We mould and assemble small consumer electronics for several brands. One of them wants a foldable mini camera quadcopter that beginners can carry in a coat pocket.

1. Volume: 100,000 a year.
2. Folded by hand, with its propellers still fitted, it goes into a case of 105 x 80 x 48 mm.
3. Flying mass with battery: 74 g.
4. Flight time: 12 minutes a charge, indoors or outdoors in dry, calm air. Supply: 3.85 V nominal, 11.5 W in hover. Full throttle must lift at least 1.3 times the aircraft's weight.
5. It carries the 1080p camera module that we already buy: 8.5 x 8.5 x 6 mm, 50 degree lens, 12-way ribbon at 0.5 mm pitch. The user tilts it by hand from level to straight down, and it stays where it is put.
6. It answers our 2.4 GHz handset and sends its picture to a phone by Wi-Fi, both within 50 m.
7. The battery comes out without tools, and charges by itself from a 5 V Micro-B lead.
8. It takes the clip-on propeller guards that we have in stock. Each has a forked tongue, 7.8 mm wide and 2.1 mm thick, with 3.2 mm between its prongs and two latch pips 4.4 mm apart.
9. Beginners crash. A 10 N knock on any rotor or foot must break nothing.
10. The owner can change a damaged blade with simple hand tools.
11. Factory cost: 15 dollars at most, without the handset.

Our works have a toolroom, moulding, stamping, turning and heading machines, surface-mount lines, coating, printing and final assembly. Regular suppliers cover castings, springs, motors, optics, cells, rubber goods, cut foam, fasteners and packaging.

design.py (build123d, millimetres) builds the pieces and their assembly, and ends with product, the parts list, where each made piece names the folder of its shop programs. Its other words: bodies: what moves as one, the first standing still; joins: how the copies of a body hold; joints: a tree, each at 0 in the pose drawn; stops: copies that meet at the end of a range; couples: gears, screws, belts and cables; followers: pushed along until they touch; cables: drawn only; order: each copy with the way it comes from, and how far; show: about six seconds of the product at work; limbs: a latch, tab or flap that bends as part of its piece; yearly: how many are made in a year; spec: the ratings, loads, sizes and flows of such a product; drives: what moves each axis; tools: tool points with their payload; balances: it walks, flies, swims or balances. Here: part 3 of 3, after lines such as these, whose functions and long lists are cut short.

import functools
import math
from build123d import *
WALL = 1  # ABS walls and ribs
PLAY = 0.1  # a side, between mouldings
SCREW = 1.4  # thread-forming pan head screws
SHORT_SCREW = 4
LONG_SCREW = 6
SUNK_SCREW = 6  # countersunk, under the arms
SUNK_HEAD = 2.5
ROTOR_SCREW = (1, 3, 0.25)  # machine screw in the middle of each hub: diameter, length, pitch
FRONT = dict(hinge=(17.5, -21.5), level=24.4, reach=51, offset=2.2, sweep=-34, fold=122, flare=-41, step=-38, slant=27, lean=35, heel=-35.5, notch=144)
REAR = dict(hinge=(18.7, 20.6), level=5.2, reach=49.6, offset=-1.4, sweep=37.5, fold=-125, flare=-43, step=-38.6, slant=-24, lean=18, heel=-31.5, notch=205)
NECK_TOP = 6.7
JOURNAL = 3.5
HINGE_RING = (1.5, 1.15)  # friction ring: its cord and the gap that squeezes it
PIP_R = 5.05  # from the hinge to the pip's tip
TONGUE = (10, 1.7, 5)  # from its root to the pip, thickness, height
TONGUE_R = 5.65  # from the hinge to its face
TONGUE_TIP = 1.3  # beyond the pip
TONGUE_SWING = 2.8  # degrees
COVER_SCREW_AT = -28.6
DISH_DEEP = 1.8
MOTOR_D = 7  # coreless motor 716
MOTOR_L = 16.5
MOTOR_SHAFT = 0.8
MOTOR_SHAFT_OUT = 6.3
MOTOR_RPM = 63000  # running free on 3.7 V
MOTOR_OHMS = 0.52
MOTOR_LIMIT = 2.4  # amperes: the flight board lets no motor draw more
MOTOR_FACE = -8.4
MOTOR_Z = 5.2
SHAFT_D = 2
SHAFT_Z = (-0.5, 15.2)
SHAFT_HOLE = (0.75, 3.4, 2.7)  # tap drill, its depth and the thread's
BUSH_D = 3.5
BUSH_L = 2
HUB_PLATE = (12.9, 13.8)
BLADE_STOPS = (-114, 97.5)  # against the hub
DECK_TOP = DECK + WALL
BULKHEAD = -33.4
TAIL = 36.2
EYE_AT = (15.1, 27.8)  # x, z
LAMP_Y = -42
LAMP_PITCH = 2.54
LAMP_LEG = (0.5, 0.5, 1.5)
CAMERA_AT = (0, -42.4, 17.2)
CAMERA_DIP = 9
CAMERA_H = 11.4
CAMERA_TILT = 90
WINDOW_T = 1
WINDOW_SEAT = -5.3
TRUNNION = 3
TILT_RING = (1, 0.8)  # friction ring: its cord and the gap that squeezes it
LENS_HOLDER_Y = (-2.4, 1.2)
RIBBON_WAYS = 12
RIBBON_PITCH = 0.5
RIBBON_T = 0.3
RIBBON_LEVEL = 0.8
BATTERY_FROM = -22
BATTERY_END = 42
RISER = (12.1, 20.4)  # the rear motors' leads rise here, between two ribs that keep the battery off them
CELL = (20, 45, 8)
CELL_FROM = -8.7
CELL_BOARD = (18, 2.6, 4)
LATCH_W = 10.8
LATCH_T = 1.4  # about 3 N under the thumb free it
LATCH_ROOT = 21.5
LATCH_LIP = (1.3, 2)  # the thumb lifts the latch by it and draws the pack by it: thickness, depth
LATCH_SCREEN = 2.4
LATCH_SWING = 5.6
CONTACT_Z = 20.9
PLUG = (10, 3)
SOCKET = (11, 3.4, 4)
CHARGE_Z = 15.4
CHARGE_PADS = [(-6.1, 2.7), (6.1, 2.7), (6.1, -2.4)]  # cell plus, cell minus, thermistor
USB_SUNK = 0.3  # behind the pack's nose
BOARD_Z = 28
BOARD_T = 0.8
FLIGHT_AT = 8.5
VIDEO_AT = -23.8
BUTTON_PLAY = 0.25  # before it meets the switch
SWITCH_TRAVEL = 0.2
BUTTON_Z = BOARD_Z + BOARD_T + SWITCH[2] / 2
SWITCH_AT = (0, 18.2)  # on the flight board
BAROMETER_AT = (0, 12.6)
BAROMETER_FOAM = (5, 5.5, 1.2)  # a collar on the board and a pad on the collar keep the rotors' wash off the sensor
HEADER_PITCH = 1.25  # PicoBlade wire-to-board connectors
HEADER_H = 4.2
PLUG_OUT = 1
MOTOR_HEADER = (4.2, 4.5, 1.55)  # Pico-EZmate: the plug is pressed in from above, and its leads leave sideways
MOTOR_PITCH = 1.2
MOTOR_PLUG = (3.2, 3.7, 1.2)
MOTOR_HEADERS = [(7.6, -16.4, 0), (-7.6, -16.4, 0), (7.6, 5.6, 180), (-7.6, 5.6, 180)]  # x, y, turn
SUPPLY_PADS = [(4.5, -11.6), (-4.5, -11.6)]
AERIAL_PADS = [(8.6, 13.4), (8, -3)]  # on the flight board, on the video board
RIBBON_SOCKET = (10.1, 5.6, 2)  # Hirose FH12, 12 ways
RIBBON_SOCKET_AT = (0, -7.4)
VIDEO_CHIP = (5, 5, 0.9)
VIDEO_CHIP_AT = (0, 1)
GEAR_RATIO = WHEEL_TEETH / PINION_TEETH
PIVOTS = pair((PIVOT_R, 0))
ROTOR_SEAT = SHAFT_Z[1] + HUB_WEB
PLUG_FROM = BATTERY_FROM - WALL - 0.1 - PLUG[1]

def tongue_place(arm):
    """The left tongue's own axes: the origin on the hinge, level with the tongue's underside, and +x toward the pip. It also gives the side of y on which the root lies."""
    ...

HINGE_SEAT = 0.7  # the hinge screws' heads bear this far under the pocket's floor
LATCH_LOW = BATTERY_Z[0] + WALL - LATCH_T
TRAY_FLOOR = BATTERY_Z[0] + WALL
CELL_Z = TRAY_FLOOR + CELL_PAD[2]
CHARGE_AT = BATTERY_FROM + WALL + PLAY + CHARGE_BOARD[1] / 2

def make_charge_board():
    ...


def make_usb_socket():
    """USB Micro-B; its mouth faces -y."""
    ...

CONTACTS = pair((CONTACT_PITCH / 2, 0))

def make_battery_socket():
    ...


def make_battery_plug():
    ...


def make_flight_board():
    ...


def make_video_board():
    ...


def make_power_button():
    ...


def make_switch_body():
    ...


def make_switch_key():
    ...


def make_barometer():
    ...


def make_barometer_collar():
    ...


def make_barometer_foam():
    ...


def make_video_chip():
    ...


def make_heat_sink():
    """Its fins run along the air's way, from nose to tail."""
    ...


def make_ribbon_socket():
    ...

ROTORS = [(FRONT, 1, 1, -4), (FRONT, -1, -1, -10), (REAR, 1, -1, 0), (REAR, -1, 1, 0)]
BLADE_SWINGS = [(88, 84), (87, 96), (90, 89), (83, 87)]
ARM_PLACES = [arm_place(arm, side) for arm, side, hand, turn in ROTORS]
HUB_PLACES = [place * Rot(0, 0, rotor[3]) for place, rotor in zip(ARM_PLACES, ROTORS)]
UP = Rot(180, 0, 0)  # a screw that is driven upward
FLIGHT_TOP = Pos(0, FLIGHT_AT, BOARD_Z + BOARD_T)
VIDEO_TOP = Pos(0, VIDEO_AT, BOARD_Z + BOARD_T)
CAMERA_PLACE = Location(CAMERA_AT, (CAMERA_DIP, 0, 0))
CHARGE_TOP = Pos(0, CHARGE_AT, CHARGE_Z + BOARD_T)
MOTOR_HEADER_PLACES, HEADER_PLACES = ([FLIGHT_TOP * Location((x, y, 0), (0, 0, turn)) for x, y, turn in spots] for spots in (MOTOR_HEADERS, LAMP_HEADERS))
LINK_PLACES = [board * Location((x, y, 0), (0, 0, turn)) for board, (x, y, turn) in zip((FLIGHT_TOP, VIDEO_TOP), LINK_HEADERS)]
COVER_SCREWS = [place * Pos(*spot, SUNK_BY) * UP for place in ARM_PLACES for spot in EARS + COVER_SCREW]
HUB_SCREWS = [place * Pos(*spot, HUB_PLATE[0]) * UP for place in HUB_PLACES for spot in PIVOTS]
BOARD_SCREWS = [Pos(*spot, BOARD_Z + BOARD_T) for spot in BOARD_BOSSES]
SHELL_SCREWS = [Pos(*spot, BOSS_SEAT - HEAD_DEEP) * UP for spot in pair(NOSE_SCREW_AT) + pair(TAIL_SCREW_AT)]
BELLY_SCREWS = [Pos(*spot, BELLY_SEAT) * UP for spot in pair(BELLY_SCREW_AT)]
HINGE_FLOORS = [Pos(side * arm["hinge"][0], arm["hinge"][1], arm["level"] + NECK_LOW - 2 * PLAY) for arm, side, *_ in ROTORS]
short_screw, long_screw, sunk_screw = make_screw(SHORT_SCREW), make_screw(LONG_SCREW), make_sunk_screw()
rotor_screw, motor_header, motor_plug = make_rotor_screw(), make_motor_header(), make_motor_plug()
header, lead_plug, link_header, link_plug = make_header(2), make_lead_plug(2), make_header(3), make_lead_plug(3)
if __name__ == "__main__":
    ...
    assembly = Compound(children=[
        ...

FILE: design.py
        Pos(0, BATTERY_FROM, CONTACT_Z) * make_battery_socket(),  # Battery socket-1
        Pos(0, CHARGE_AT, CHARGE_Z) * make_charge_board(),  # Charge board-1
        Pos(0, BATTERY_FROM + USB_SUNK, CHARGE_Z + BOARD_T) * make_usb_socket(),  # USB socket-1
        Location() * make_battery_plug(),  # Battery plug-1
        Pos(0, FLIGHT_AT, BOARD_Z) * make_flight_board(),  # Flight board-1
        Pos(0, VIDEO_AT, BOARD_Z) * make_video_board(),  # Video board-1
        Pos(0, 0, BUTTON_Z) * make_power_button(),  # Power button-1
        FLIGHT_TOP * Pos(*SWITCH_AT) * make_switch_body(),  # Switch body-1
        FLIGHT_TOP * Pos(*SWITCH_AT) * make_switch_key(),  # Switch key-1
        FLIGHT_TOP * Pos(*BAROMETER_AT) * make_barometer(),  # Barometer-1
        FLIGHT_TOP * Pos(*BAROMETER_AT) * make_barometer_collar(),  # Barometer collar-1
        FLIGHT_TOP * Pos(*BAROMETER_AT, BAROMETER_FOAM[2]) * make_barometer_foam(),  # Barometer foam-1
        *[place * motor_header for place in MOTOR_HEADER_PLACES],  # Motor header
        *[place * motor_plug for place in MOTOR_HEADER_PLACES],  # Motor plug
        *[place * header for place in HEADER_PLACES],  # Header
        *[place * lead_plug for place in HEADER_PLACES],  # Lead plug
        *[place * link_header for place in LINK_PLACES],  # Link header
        *[place * link_plug for place in LINK_PLACES],  # Link plug
        VIDEO_TOP * Pos(*RIBBON_SOCKET_AT) * make_ribbon_socket(),  # Ribbon socket-1
        VIDEO_TOP * Pos(*VIDEO_CHIP_AT) * make_video_chip(),  # Video chip-1
        VIDEO_TOP * Pos(*VIDEO_CHIP_AT, VIDEO_CHIP[2]) * make_heat_sink(),  # Heat sink-1
        *[place * Pos(0, 0, ROTOR_SEAT) * rotor_screw for place in HUB_PLACES],  # Rotor screw
        *[place * sunk_screw for place in COVER_SCREWS],  # Cover screw
        *[place * short_screw for place in HUB_SCREWS],  # Hub screw
        *[place * short_screw for place in BOARD_SCREWS],  # Board screw
        *[place * short_screw for place in SHELL_SCREWS + BELLY_SCREWS],  # Shell screw
        *[floor * Pos(0, 0, -HINGE_SEAT) * UP * long_screw for floor in HINGE_FLOORS],  # Hinge screw
    ])


# ================================================================ product
ARMS = ["front left", "front right", "rear left", "rear right"]
ARM_COPIES = [f"{name.capitalize()} arm-1" for name in ARMS]
COVER_COPIES = ["Leg cover-1", "Leg cover-2", "Pod cover-1", "Pod cover-2"]
HOLDERS = ["Frame-1", "Frame-1", "Bottom cover-1", "Bottom cover-1"]
BLADE_COPIES = [("Blade A-1", "Blade A-2"), ("Blade B-1", "Blade B-2"), ("Blade B-3", "Blade B-4"), ("Blade A-3", "Blade A-4")]
# With the propeller stowed for folding: the hub's angle on its arm and the two blades' swings, all counted as on a rotor with blades A
STOWED = [(90, 90, -90), (90, 90, -90), (-71, -101, 85), (-71, -101, 85)]
ABOVE, BELOW = [0, 0, 1], [0, 0, -1]


def copies(name, first, count=1):
    return [f"{name}-{first + k}" for k in range(count)]


def spot(place, *point):
    return [round(v, 3) for v in (place * Pos(*point)).position]


def way(place, *direction):
    return [round(v, 4) for v in ((place * Pos(*direction)).position - place.position).normalized()]


def blade_pose(k, *swings):
    """Joint values that set rotor k's blades to these swings; 0 is straight out."""
    return {f"{ARMS[k]} blade {n + 1}": swing - drawn for n, (swing, drawn) in enumerate(zip(swings, BLADE_SWINGS[k]))}


def stowed(k):
    hand, drawn = ROTORS[k][2:]
    return {f"{ARMS[k]} rotor": (hand * drawn - STOWED[k][0]) % 360, **blade_pose(k, *STOWED[k][1:])}


def put(names, direction=None, travel=10, **more):
    return {"put": [names] if isinstance(names, str) else names, **({"from": direction, "travel": travel} if direction else {}), **more}


def rotor_torque(amperes):
    """N m at a rotor, from the motor's speed constant, its idle current of 0.08 A and gears that pass 85 %."""
    return round((amperes - 0.08) * 3.7 / (MOTOR_RPM * math.pi / 30) * GEAR_RATIO * 0.85, 4)


def detent(k):
    """Rotor k's tongue, which bends about its root, away from the drum."""
    arm, side = ROTORS[k][:2]
    (place, root), (length, thick, height) = tongue_place(arm), TONGUE
    on_side = lambda *point: [way * v for way, v in zip((side, 1, 1), spot(place, *point))]
    corners = on_side(PIP_R - 0.05, -root * (TONGUE_TIP + 0.05), -0.05), on_side(TONGUE_R + thick + 0.05, root * (length - 0.05), height + 0.05)
    return {"name": f"{ARMS[k]} detent", "of": HOLDERS[k], "box": [list(map(end, *corners)) for end in (min, max)],
            "at": on_side(TONGUE_R + thick / 2, root * length, height / 2), "axis": [0, 0, side * root], "range": [0, TONGUE_SWING]}


bodies, joints, joins, stops, couples, drives, arm_groups, propeller_groups = {"body": ["Frame-1"]}, [], [], [], [], [], [], []
for k, (name, (arm, side, hand, turn)) in enumerate(zip(ARMS, ROTORS)):
    n, place, beam, cover = k + 1, ARM_PLACES[k], ARM_COPIES[k], COVER_COPIES[k]
    can, shaft, pad, small, wheel, spindle, hub_copy, cap = (f"{piece}-{n}" for piece in ("Motor can", "Motor shaft", "Motor pad", "Pinion", "Crown wheel", "Rotor shaft", "Hub", "Hub cap"))
    bushes, cover_screws, hub_screws = copies("Bush", 2 * k + 1, 2), copies("Cover screw", 3 * k + 1, 3), copies("Hub screw", 2 * k + 1, 2)
    bodies[f"{name} arm"] = [beam, cover, can, pad, *bushes, *cover_screws]
    bodies[f"{name} motor"] = [shaft, small]
    bodies[f"{name} rotor"] = [spindle, wheel, hub_copy, cap, f"Rotor screw-{n}", *hub_screws]
    joints += [
        {"name": f"{name} fold", "type": "hinge", "on": "body", "moves": f"{name} arm", "at": spot(HINGE_FLOORS[k], 0, 0, 3), "axis": [0, 0, side * math.copysign(1, arm["fold"])],
         "range": [0, abs(arm["fold"])], "after": {**stowed(k), **({**stowed(k + 2), f"{ARMS[k + 2]} fold": abs(REAR["fold"])} if arm is FRONT else {})}, "holds_by": [f"Hinge ring-{n}", beam]},
        {"name": f"{name} rotor", "type": "hinge", "on": f"{name} arm", "moves": f"{name} rotor", "at": spot(place, 0, 0, MOTOR_Z), "axis": [0, 0, -hand]},
        {"name": f"{name} motor", "type": "hinge", "on": f"{name} arm", "moves": f"{name} motor", "at": spot(place, MOTOR_FACE, 0, MOTOR_Z), "axis": way(place, 1, 0, 0)}]
    stops += [{"joint": f"{name} fold", "at": at, "between": [beam, HOLDERS[k]]} for at in (0, abs(arm["fold"]))]
    couples.append({"follows": f"{name} motor", "drive": f"{name} rotor", "ratio": hand * GEAR_RATIO, "between": [small, wheel]})
    # A hover takes 20 gf at 11,000 rpm and 70 % duty. Behind 0.07 ohm of pack and 0.06 ohm of branch, full throttle gives 32 gf at 14,000 rpm and 1.6 A:
    # 1.6 times the weight at 3.85 V, and 1.5 times at 3.7 V. The peak is that of the current limit
    drives.append({"joint": f"{name} rotor", "by": [can, shaft], "rated": rotor_torque(1.6), "peak": rotor_torque(MOTOR_LIMIT), "speed": MOTOR_RPM * 6 / GEAR_RATIO, "brake": False})
    for b, (blade, drawn) in enumerate(zip(BLADE_COPIES[k], BLADE_SWINGS[k])):
        joint = f"{name} blade {b + 1}"
        bodies[joint] = [blade]
        # A blade swings freely; the rotor's spin throws it straight and keeps it there
        joints.append({"name": joint, "type": "hinge", "on": f"{name} rotor", "moves": joint, "at": spot(HUB_PLACES[k], *PIVOTS[b], HUB_PLATE[1] + 1.5), "axis": [0, 0, hand],
                       "range": [stop - drawn for stop in BLADE_STOPS], "holds_by": "load", "after": {f"{name} blade {2 - b}": -BLADE_SWINGS[k][1 - b]}})
        stops += [{"joint": joint, "at": stop - drawn, "between": [blade, hub_copy]} for stop in BLADE_STOPS]
    joins += [[pad, cover, "glue"], [bushes[0], cover, "press"], [bushes[1], beam, "press"], [small, shaft, "press"], [wheel, spindle, "press"], [cover, beam, "snap"]]
    arm_groups += [
        {"group": f"{name} motor", "steps": [put([can, shaft]), put(small, way(place, 1, 0, 0), 6)]},
        {"group": f"{name} spindle", "steps": [put(spindle), put(wheel, ABOVE, 16)]},
        {"group": f"{name} cover", "steps": [put(cover), put([bushes[0], pad], ABOVE, 5)]},
        {"group": f"{name} arm", "steps": [put(beam), put(bushes[1], BELOW, 12), put(f"@{name} motor", BELOW, 10), put(f"@{name} spindle", BELOW, 18),
                                           put(f"@{name} cover", BELOW, 10), put(cover_screws, BELOW, 8)]}]
    propeller_groups.append({"group": f"{name} propeller", "steps": [put(cap), put(list(BLADE_COPIES[k]), BELOW, 5), put(hub_copy, BELOW, 8), put(hub_screws, BELOW, 6)]})

bodies["camera"] = ["Camera front-1", "Camera back-1", "Camera window-1", "Lens module-1", "Camera ring-1", "Camera ring-2"]
bodies["battery"] = ["Battery tray-1", "Battery lid-1", "Cell-1", "Cell pad-1", "Battery socket-1", "Charge board-1", "USB socket-1"]
bodies["button"] = ["Power button-1"]
bodies["switch"] = ["Switch key-1"]
joints += [
    {"name": "camera tilt", "type": "hinge", "on": "body", "moves": "camera", "at": list(CAMERA_AT), "axis": [1, 0, 0], "range": [-CAMERA_DIP, CAMERA_TILT - CAMERA_DIP],
     "holds_by": ["Camera ring-1", "Frame-1"]},
    {"name": "battery", "type": "slide", "on": "body", "moves": "battery", "at": [0, 0, CONTACT_Z], "axis": [0, 1, 0], "range": [0, 62], "comes_out": True,
     "after": {"latch": LATCH_SWING}, "holds_by": ["Battery tray-1", "Bottom cover-1"]},
    # The switch's own dome brings the button back
    {"name": "button", "type": "slide", "on": "body", "moves": "button", "at": [0, TAIL, BUTTON_Z], "axis": [0, -1, 0], "range": [0, BUTTON_PLAY + SWITCH_TRAVEL], "holds_by": "hand"},
    {"name": "switch", "type": "slide", "on": "body", "moves": "switch", "at": [0, FLIGHT_AT + SWITCH_AT[1], BUTTON_Z], "axis": [0, -1, 0], "range": [0, SWITCH_TRAVEL]}]
stops += [{"joint": "camera tilt", "at": -CAMERA_DIP, "between": ["Camera front-1", "Frame-1"]},
          {"joint": "camera tilt", "at": CAMERA_TILT - CAMERA_DIP, "between": ["Camera front-1", "Bottom cover-1"]},
          {"joint": "battery", "at": 0, "between": ["Battery tray-1", "Frame-1"]},
          {"joint": "latch", "at": LATCH_SWING, "between": ["latch", "Battery lid-1"]},
          {"joint": "button", "at": 0, "between": ["Power button-1", "Frame-1"]}]
HEADERS, LEAD_PLUGS = ([*copies(motor, 1, 4), *copies(lamp, 1, 2), *copies(link, 1, 2)] for motor, lamp, link in (("Motor header", "Header", "Link header"), ("Motor plug", "Lead plug", "Link plug")))
joins += [["Camera back-1", "Camera front-1", "glue"], ["Camera window-1", "Camera front-1", "glue"],
          ["Lamp-1", "Left eye-1", "glue"], ["Lamp-2", "Right eye-1", "glue"],
          # The lid is welded by ultrasound
          ["Battery lid-1", "Battery tray-1", "weld"], ["Cell pad-1", "Battery tray-1", "glue"], ["Cell-1", "Cell pad-1", "glue"],
          ["Barometer collar-1", "Flight board-1", "glue"], ["Barometer foam-1", "Barometer collar-1", "glue"],
          *[[part, "Flight board-1", "solder"] for part in (*HEADERS[:-1], "Switch body-1", "Barometer-1")],
          *[[part, "Video board-1", "solder"] for part in (HEADERS[-1], "Ribbon socket-1", "Video chip-1")],
          ["Heat sink-1", "Video chip-1", "glue"], ["USB socket-1", "Charge board-1", "solder"],
          *[[plug, socket, "press"] for plug, socket in zip(LEAD_PLUGS, HEADERS)]]

FORWARD, BACKWARD = way(CAMERA_PLACE, 0, -1, 0), way(CAMERA_PLACE, 0, 1, 0)
order = [
    *arm_groups, *propeller_groups,
    {"group": "camera", "steps": [put("Camera front-1"), put("Camera window-1", FORWARD, 5), put("Lens module-1", BACKWARD, 8), put("Camera back-1", BACKWARD, 5),
                                  put("Camera ring-1", [1, 0, 0], 4), put("Camera ring-2", [-1, 0, 0], 4)]},
    {"group": "left eye", "steps": [put("Left eye-1"), put("Lamp-1", [0, 1, 0], 8)]},
    {"group": "right eye", "steps": [put("Right eye-1"), put("Lamp-2", [0, 1, 0], 8)]},
    {"group": "flight board", "steps": [put("Flight board-1"), put([*HEADERS[:-1], "Barometer-1"], ABOVE, 5), put(["Switch body-1", "Switch key-1"], ABOVE, 5),
                                        put("Barometer collar-1", ABOVE, 5), put("Barometer foam-1", ABOVE, 5)]},
    {"group": "video board", "steps": [put("Video board-1"), put([HEADERS[-1], "Ribbon socket-1", "Video chip-1"], ABOVE, 5), put("Heat sink-1", ABOVE, 6)]},
    {"group": "charge board", "steps": [put("Charge board-1"), put("USB socket-1", ABOVE, 4)]},
    {"group": "battery", "steps": [put("Battery tray-1"), put(["Cell pad-1", "@charge board"], ABOVE, 12), put("Cell-1", ABOVE, 12), put("Battery socket-1", ABOVE, 6), put("Battery lid-1", ABOVE, 10)]},
    # The aircraft is built upright from its belly, so that each piece lies in a seat until the next one traps it
    put("Bottom cover-1"),
    put(copies("Hinge ring", 3, 2), ABOVE, 8),
    put(["@rear left arm", "@rear right arm"], ABOVE, 12),
    put("Frame-1", ABOVE, 22),
    put([*copies("Hinge screw", 3, 2), *copies("Shell screw", 5, 2)], BELOW, 12),
    put("@camera", ABOVE, 25, turn={"at": list(CAMERA_AT), "axis": [1, 0, 0], "angle": CAMERA_TILT - CAMERA_DIP}),
    put(["@left eye", "@right eye"], ABOVE, 12),
    # The battery plug comes on two short leads that were soldered to the flight board on the bench
    put(["@flight board", "Battery plug-1"], ABOVE, 20),
    put("@video board", ABOVE, 12),
    put(copies("Board screw", 1, 4), ABOVE, 12),
    put("Power button-1", ABOVE, 10),
    put(copies("Hinge ring", 1, 2), ABOVE, 10),
    put(["@front left arm", "@front right arm"], ABOVE, 12),
    put(LEAD_PLUGS, ABOVE, 8),
    put("Upper shell-1", ABOVE, 20),
    put([*copies("Hinge screw", 1, 2), *copies("Shell screw", 1, 4)], BELOW, 30),
    put([f"@{name} propeller" for name in ARMS], ABOVE, 8),
    put(copies("Rotor screw", 1, 4), ABOVE, 8),
    put("@battery", [0, 1, 0], 62)]

# Supply: one 3.85 V, 730 mAh, 25 C cell (18 A), through its protection board, the 15 A battery connector and two 20 AWG leads to the flight board:
# 3.2 A in a hover, 6.7 A at full thrust, 10 A with all four motors at their limit.
# Battery rail: four low-side MOSFETs, each pulsing one motor by a 3 A plug and two 28 AWG leads through the arm's hinge. A shunt under each MOSFET feeds the
# processor's analogue watchdog, which ends the pulse at 2.4 A; a motor that stays at that limit for 0.2 s is stalled, and all four are stopped.
# The two lamps (8 mA each, two leads each) hang on the same rail with a switch of their own, and blink for pairing, calibration and a low battery.
# 3.0 V rail, from a regulator on the flight board, 40 mA: processor, inertial sensor, barometer, radio with its wire aerial, and the power button's input.
# Switched battery rail, 0.3 A, with one command wire: the video board, whose 3.3 V and 1.2 V feed the Wi-Fi chip, its flash and, by the ribbon, the lens module.
# Charging, with the pack drawn: 5 V from its USB socket, 0.5 A to 4.35 V; three leads join the charge board to the cell and its thermistor.
# The power button wakes or stops the processor; pull-downs then hold the motors off. Drawing the battery cuts everything.
PLUG_TOP = HEADER_H + PLUG_OUT
LEAD = 0.6  # 30 AWG
MOTOR_LEAD = 0.7  # 28 AWG
SUPPLY_LEAD = 1.5  # 20 AWG


def plug_end(place, x):
    return ["body", spot(place, x, 0, PLUG_TOP), BELOW]


def motor_lead(k, pole):
    """From the motor's rear cap, past the cover's boss, round the hinge sleeve and up through the drum's notch, to its plug.
    It is longest with the arm open or folded, and slack in between. All points are those of a left arm."""
    (arm, side, hand, turn), place, on = ROTORS[k], ARM_PLACES[k], f"{ARMS[k]} arm"
    radius, lane, low = JOURNAL / 2 + PLAY + WALL + 0.57, pole * 0.45, 3.6
    notch = (pole * arm["notch"]) % 360 - 6

    def round_sleeve(angle, z, upright=False):
        c, s = math.cos(math.radians(angle)), pole * math.sin(math.radians(angle))
        return (radius * c - arm["reach"], arm["offset"] + radius * s, z), (0, 0, 1) if upright else (-pole * s, pole * c, 0)

    inside = [((MOTOR_FACE - MOTOR_L + 0.4, pole * 1.4, MOTOR_Z), (-1, 0, 0)), ((COVER_SCREW_AT - 0.5, pole * 2.6, MOTOR_Z - 0.4), (-1, 0, 0)),
              ((arm["flare"], pole * 2.7, 4), (-1, arm["offset"] / 20, 0)),
              *[round_sleeve(angle, low) for angle in (85, (notch + 47) / 2, notch - 38)], round_sleeve(notch, NECK_TOP - 0.8, True), round_sleeve(notch, NECK_TOP, True)]
    far = pole if arm is FRONT else -pole
    x, y, facing = MOTOR_HEADERS[k]
    pin_1 = side if facing else -side  # 1 where it is the header's outer pin
    x, y, z = abs(x) + far * MOTOR_PITCH / 2, FLIGHT_AT + y, BOARD_Z + BOARD_T + MOTOR_HEADER[2] - MOTOR_PLUG[2] / 2
    if arm is FRONT:
        y -= MOTOR_PLUG[1] / 2
        body = [((14.4, -19.6 + lane, 33.2), (-1, -0.5, 0.1)), ((11.4, -20.6 + lane, 33.5), (-1, 0.2, 0.1)), ((x + 0.2, -17.4, 33), (-0.3, 1, -0.5)), ((x, y - 1.2, z + 0.1), (0, 1, -0.2)), ((x, y, z), (0, 1, 0))]
    else:
        y += MOTOR_PLUG[1] / 2
        up, riser = RISER[0], RISER[1] + lane * 1.4
        body = [((up, riser, 19), ABOVE), ((up - 0.1, riser, 23), ABOVE), ((up - 0.8, riser + 0.4, 28.4), (-0.1, 0, 1)), ((x + 1.9, riser + 0.6, 31.4), (-1, -0.2, 0.1)),
                ((x + 0.1, y + 1.8, z + 0.4), (-0.2, -1, -0.5)), ((x, y, z), (0, -1, 0))]
    # Seen from its shaft, a motor with white and black leads turns anticlockwise, and drives blades A; one with red and blue leads turns clockwise, and drives blades B.
    # In every plug the plus lead, white or red, takes pin 1, on the battery rail, and the minus lead pin 2, which is switched
    plus, minus = ("white", "black") if hand > 0 else ("red", "blue")
    return {"d": MOTOR_LEAD, "finish": f"{plus if far == pin_1 else minus} plastic", "through": [
        *[[on, spot(place, p[0], side * p[1], p[2]), way(place, d[0], side * d[1], d[2])] for p, d in inside],
        *[["body", [side * p[0], *p[1:]], [side * d[0], *d[1:]]] for p, d in body]]}


def lamp_lead(k, pole):
    side = 1 - 2 * k
    end = plug_end(HEADER_PLACES[k], pole * HEADER_PITCH / 2)
    lane = 6.3 - pole * 0.4
    return {"d": LEAD, "finish": "red plastic" if pole > 0 else "black plastic", "through": [
        ["body", [side * (EYE_AT[0] - pole * LAMP_PITCH / 2), LAMP_Y + LAMP_LEG[2], EYE_AT[1]], [-side * 0.6, 1, 0.3]], ["body", [side * (10.4 - pole * 0.5), -35.2 - pole * 0.3, 31.4], [-side, 1.2, 0.4]],
        ["body", [side * lane, -27, 33.8], [0, 1, 0.15]], ["body", [side * (lane - 0.9), -8, 35.8], [0, 1, 0]], ["body", [side * 6.8, end[1][1] - 1.8, end[1][2] + 2.1], [side, 1.5, 0]], end]}


def link_lead(x, colour):
    start, end = (spot(place, x, 0, PLUG_TOP) for place in LINK_PLACES)
    return {"d": LEAD, "finish": f"{colour} plastic", "through": [
        ["body", start, ABOVE], ["body", [x, start[1] - 2.2, start[2] + 2.2], [0, -1, 0]], ["body", [x, end[1] + 2.2, end[2] + 2.2], [0, -1, 0]], ["body", end, BELOW]]}


def supply_lead(side):
    """From the head of the battery plug, under the video board."""
    (x, y), z = SUPPLY_PADS[side < 0], DECK_TOP + SUPPLY_LEAD / 2 + 0.2
    return {"d": SUPPLY_LEAD, "finish": "red rubber" if side > 0 else "black rubber", "through": [
        ["body", [side * 3.6, PLUG_FROM + PLUG[1], z], [0, 1, 0]], ["body", [x * 0.9, FLIGHT_AT + y - 7, z], [0, 1, 0]], ["body", [x, FLIGHT_AT + y, BOARD_Z - SUPPLY_LEAD / 2], [0, 1, 0.2]]]}


def charge_lead(pad, x, colour):
    """From the cell's protection board to a hole in the charge board."""
    end = spot(CHARGE_TOP, *pad, 0)
    return {"d": LEAD, "finish": f"{colour} plastic", "through": [
        ["battery", [x, CELL_FROM - CELL_BOARD[1], CELL_Z + CELL[2] / 2], [0, -1, 0]], *([["battery", [x, CHARGE_AT, CELL_Z + CELL[2] / 2], [0, -1, 0]]] if pad[1] < 0 else []), ["battery", end, BELOW]]}


def ribbon_core(x):
    """One way of the camera's ribbon, with a loop behind the head."""
    mouth, middle = (spot(VIDEO_TOP, x, RIBBON_SOCKET_AT[1] - back, RIBBON_SOCKET[2] / 2) for back in (RIBBON_SOCKET[1] / 2, 0))
    return {"d": RIBBON_T, "finish": "#b8742a plastic", "through": [
        ["camera", spot(CAMERA_PLACE, x, LENS_HOLDER_Y[1], RIBBON_LEVEL), BACKWARD], ["camera", spot(CAMERA_PLACE, x, CAMERA_H / 2, RIBBON_LEVEL), BACKWARD],
        ["body", [x, BULKHEAD - 1, 22.5], ABOVE], ["body", [x, BULKHEAD - 4, 27], ABOVE], ["body", mouth, [0, 1, 0]], ["body", middle, [0, 1, 0]]]}


radio, wifi = (spot(board, *pad, 0) for board, pad in zip((FLIGHT_TOP, VIDEO_TOP), AERIAL_PADS))
cables = [
    *[motor_lead(k, pole) for k in range(4) for pole in (1, -1)],
    *[lamp_lead(k, pole) for k in range(2) for pole in (1, -1)],
    *[link_lead(k * HEADER_PITCH, colour) for k, colour in ((-1, "red"), (0, "black"), (1, "yellow"))],
    *[supply_lead(side) for side in (1, -1)],
    *[charge_lead(pad, x, colour) for pad, x, colour in zip(CHARGE_PADS, (-6.1, 6.1, 8.6), ("red", "black", "white"))],
    *[{"d": SUPPLY_LEAD, "finish": "red rubber" if x > 0 else "black rubber", "through": [
        ["battery", [x, CELL_FROM - CELL_BOARD[1], CONTACT_Z - 1.2], [0, -1, 0]], ["battery", [x, BATTERY_FROM + WALL + SOCKET[1], CONTACT_Z], [0, -1, 0]]]} for x, _ in CONTACTS],
    *[ribbon_core((k - (RIBBON_WAYS - 1) / 2) * RIBBON_PITCH) for k in range(RIBBON_WAYS)],
    # Aerials: a quarter wave at 2.4 GHz is 29 mm of insulated wire
    {"d": 0.5, "finish": "white plastic", "through": [["body", radio, ABOVE], ["body", [4, radio[1], 35], [-1, 0, 0]], ["body", [-3, radio[1] - 6, 35], [0, -1, 0]], ["body", [-3, radio[1] - 17, 35], [0, -1, 0]]]},
    {"d": 0.5, "finish": "white plastic", "through": [["body", wifi, ABOVE], ["body", [wifi[0] - 1, wifi[1] - 3, 31.3], [-0.3, -1, 0]], ["body", [0, -41, 31], [-1, 0, 0]], ["body", [-4.5, -33, 32.6], [0, 1, 0.1]]]}]

GREY, BLACK, SMOKE = "#47464c plastic", "#1e1e21 plastic", "#cfcbc7 plastic"
MOTOR = f"coreless motor {MOTOR_D} x {MOTOR_L}, shaft {MOTOR_SHAFT} x {MOTOR_SHAFT_OUT} with knurled end, 3.7 V, {MOTOR_RPM} rpm, {MOTOR_OHMS} ohm"
TACT_SWITCH = "side-operated tactile switch 4.5 x 3.5 x 3.3, surface mount, 1.6 N"
SCREW_NAMES = {"Hub screw": SHORT_SCREW, "Board screw": SHORT_SCREW, "Shell screw": SHORT_SCREW, "Hinge screw": LONG_SCREW}
MADE = [
    (["Frame", "Upper shell", "Bottom cover", "Front left arm", "Front right arm", "Rear left arm", "Rear right arm", "Leg cover", "Pod cover", "Battery tray", "Battery lid"], "ABS", GREY),
    (["Camera front", "Camera back", "Power button"], "ABS", BLACK),
    (["Left eye", "Right eye"], "PC", "#2c2b30 plastic"),  # smoke tinted: the lamps shine through the pupils
    (["Hub", "Hub cap"], "PA6", "#2c2b30 plastic"),
    (["Blade A", "Blade B"], "PP", SMOKE),
    (["Pinion"], "acetal (POM)", "white plastic"),
    (["Crown wheel"], "PA6", "white plastic"),
    (["Camera window"], "acrylic", "clear"),
    (["Cell pad", "Motor pad", "Barometer collar", "Barometer foam"], "foam", "black rubber"),
    (["Flight board", "Video board", "Charge board"], "FR4", "green plastic")]
KNOCK = 10  # newtons: a finger on a pod, or a landing on one leg at 13 g
STRAIGHT = {joint: value for k in range(4) for joint, value in blade_pose(k, 0, 0).items()}
STOW = {joint: value + 1080 * joint.endswith("rotor") for k in range(4) for joint, value in stowed(k).items()}

product = {
    "name": "Folding mini camera quadcopter",
    "yearly": 100000,
    "pieces": {
        **{name: {"folder": name.lower().replace(" ", "_"), "material": material, "finish": finish} for names, material, finish in MADE for name in names},
        "Rotor shaft": {"folder": "rotor_shaft", "material": "stainless steel 304", "finish": "steel",
                        "threads": [{"male": False, "d": ROTOR_SCREW[0], "pitch": ROTOR_SCREW[2], "from": [0, 0, SHAFT_Z[1]], "to": [0, 0, SHAFT_Z[1] - SHAFT_HOLE[2]]}]},
        **{name: {"bought": f"TAPPING {SCREW}x{length}"} for name, length in SCREW_NAMES.items()},
        "Cover screw": {"bought": f"countersunk thread-forming screw for plastics {SCREW} x {SUNK_SCREW}, PH0", "material": "steel", "finish": "zinc steel", "grams": 0.06,
                        "threads": [{"male": True, "d": SCREW, "pitch": -0.45, "from": [0, 0, (SCREW - SUNK_HEAD) / 2], "to": [0, 0, -SUNK_SCREW]}]},
        "Rotor screw": {"bought": f"pan head machine screw M{ROTOR_SCREW[0]} x {ROTOR_SCREW[1]}, PH00, with locking patch", "material": "steel", "finish": "blackened steel", "grams": 0.04,
                        "threads": [{"male": True, "d": ROTOR_SCREW[0], "pitch": ROTOR_SCREW[2], "from": [0, 0, 0], "to": [0, 0, -ROTOR_SCREW[1]]}]},
        "Motor can": {"bought": MOTOR, "material": "steel, nickel plated", "finish": "nickel", "grams": 2.42},
        "Motor shaft": {"bought": MOTOR, "material": "stainless steel", "finish": "steel", "grams": 0.08},
        "Bush": {"bought": f"sintered bronze bush {SHAFT_D} x {BUSH_D} x {BUSH_L}, oiled", "material": "sintered bronze", "finish": "bronze", "grams": 0.08},
        "Hinge ring": {"bought": f"ORING {JOURNAL}x{HINGE_RING[0]}", "material": "rubber NBR"},
        "Camera ring": {"bought": f"ORING {TRUNNION}x{TILT_RING[0]}", "material": "rubber NBR"},
        "Lamp": {"bought": "white LED, 3 mm round, 3 V 20 mA, leads cropped", "material": "epoxy", "finish": "clear", "grams": 0.1},
        "Lens module": {"bought": "camera module 1080p, 50 degree lens, 8.5 x 8.5 x 6, 3.3 V, with ribbon", "material": "plastic and glass", "finish": "black plastic", "grams": 0.5},
        "Cell": {"bought": "lithium polymer pouch cell 802045, 3.85 V, 730 mAh, 25 C, with protection board and thermistor", "material": "foil pouch, lithium polymer", "finish": "silver foil", "grams": 18},
        "Battery socket": {"bought": "keyed two-pole battery socket, 1.5 mm contacts at 3 mm pitch, 15 A", "material": "nylon and brass", "finish": "black plastic", "grams": 0.4},
        "Battery plug": {"bought": "keyed two-pole battery plug, 1.5 mm pins at 3 mm pitch, 15 A", "material": "nylon and brass", "finish": "black plastic", "grams": 0.5},
        "USB socket": {"bought": "USB Micro-B socket with through-hole legs, 5 V 1.8 A", "material": "stainless steel and LCP", "finish": "steel", "grams": 0.2},

        "Video chip": {"bought": "Wi-Fi camera chip, QFN-32 5 x 5, 3.3 V and 1.2 V, 0.6 W", "material": "epoxy and copper", "finish": "black plastic", "grams": 0.07},
        "Heat sink": {"bought": "finned heat sink 10 x 10 x 5 with thermal adhesive tape", "material": "aluminium 6063-T6", "finish": "aluminium", "grams": 0.7},
        "Motor header": {"bought": "Pico-EZmate header, 2 poles, 1.2 mm pitch, 3 A", "material": "LCP and gilt brass", "finish": "black plastic", "grams": 0.03},
        "Motor plug": {"bought": "Pico-EZmate plug, 2 poles, 1.2 mm pitch, 3 A on 28 AWG", "material": "LCP and gilt bronze", "finish": "black plastic", "grams": 0.03},
        "Switch body": {"bought": TACT_SWITCH, "material": "nylon and steel", "finish": "steel", "grams": 0.08},
        "Switch key": {"bought": TACT_SWITCH, "material": "nylon", "finish": "black plastic", "grams": 0.01},
        "Barometer": {"bought": "BMP280 barometric pressure sensor, 3 V", "material": "steel and laminate", "finish": "steel", "grams": 0.01},
        "Header": {"bought": "PicoBlade header, 2 poles, 1.25 mm pitch, 1 A", "material": "nylon and tinned brass", "finish": "white plastic", "grams": 0.05},
        "Lead plug": {"bought": "PicoBlade plug, 2 poles, 1.25 mm pitch, 1 A", "material": "nylon and tinned brass", "finish": "white plastic", "grams": 0.04},
        "Link header": {"bought": "PicoBlade header, 3 poles, 1.25 mm pitch, 1 A", "material": "nylon and tinned brass", "finish": "white plastic", "grams": 0.07},
        "Link plug": {"bought": "PicoBlade plug, 3 poles, 1.25 mm pitch, 1 A", "material": "nylon and tinned brass", "finish": "white plastic", "grams": 0.05},
        "Ribbon socket": {"bought": "flat cable connector, 12 ways, 0.5 mm pitch", "material": "nylon and tinned brass", "finish": "white plastic", "grams": 0.05}},
    "bodies": bodies,
    "joins": joins,
    "joints": joints,
    "stops": stops,
    "couples": couples,
    "drives": drives,
    "followers": [{"joint": "switch", "between": ["Switch key-1", "Power button-1"], "toward": -1},
                  *[{"joint": f"{name} detent", "between": [f"{name} detent", beam], "toward": -1} for name, beam in zip(ARMS, ARM_COPIES)]],
    "limbs": [{"name": "latch", "of": "Battery tray-1", "box": [[-LATCH_W / 2 - 0.5, LATCH_ROOT, LATCH_LOW - LATCH_LIP[1] - 0.5], [LATCH_W / 2 + 0.5, BATTERY_END + 0.5, TRAY_FLOOR + LATCH_SCREEN + 0.1]],
               "at": [0, LATCH_ROOT, LATCH_LOW + LATCH_T / 2], "axis": [1, 0, 0], "range": [0, LATCH_SWING]},
              *[detent(k) for k in range(4)]],
    # The camera is all that it carries
    "tools": [{"on": "Camera window-1", "at": spot(CAMERA_PLACE, 0, WINDOW_SEAT - WINDOW_T, 0), "payload_kg": 0}],
    "balances": True,
    "cables": cables,
    "order": order,
    "show": [
        {"move": STRAIGHT, "seconds": 0.5},
        {"move": {**{f"{name} rotor": 1080 for name in ARMS}, "camera tilt": 70}, "seconds": 2.4, "steady": True},
        {"move": {**STOW, "camera tilt": 0}, "seconds": 0.8},
        {"move": {f"{name} fold": abs(REAR["fold"]) for name in ARMS[2:]}, "seconds": 0.9},
        {"move": {f"{name} fold": abs(FRONT["fold"]) for name in ARMS[:2]}, "seconds": 0.9},
        {"move": {"camera tilt": -CAMERA_DIP}, "seconds": 0.4}],
    "spec": {"grams": 74, "size": [None, None, 42.6], "volts": 3.85, "watts": 11.5, "run_hours": 0.2,
             "loads": [*[{"joint": f"{name} fold", "newtons": KNOCK} for name in ARMS[::2]],
                       {"on": "Leg cover-1", "newtons": KNOCK, "way": ABOVE, "at": spot(ARM_PLACES[0], 3, 0, -FRONT["level"])},
                       {"on": "Leg cover-2", "newtons": KNOCK, "way": way(ARM_PLACES[1], -1, 0, 0), "at": spot(ARM_PLACES[1], 5, 0, 1 - FRONT["level"])},
                       {"on": "Pod cover-1", "newtons": KNOCK, "way": ABOVE, "at": spot(ARM_PLACES[2], 0, 0, -DISH_DEEP)}]},
}
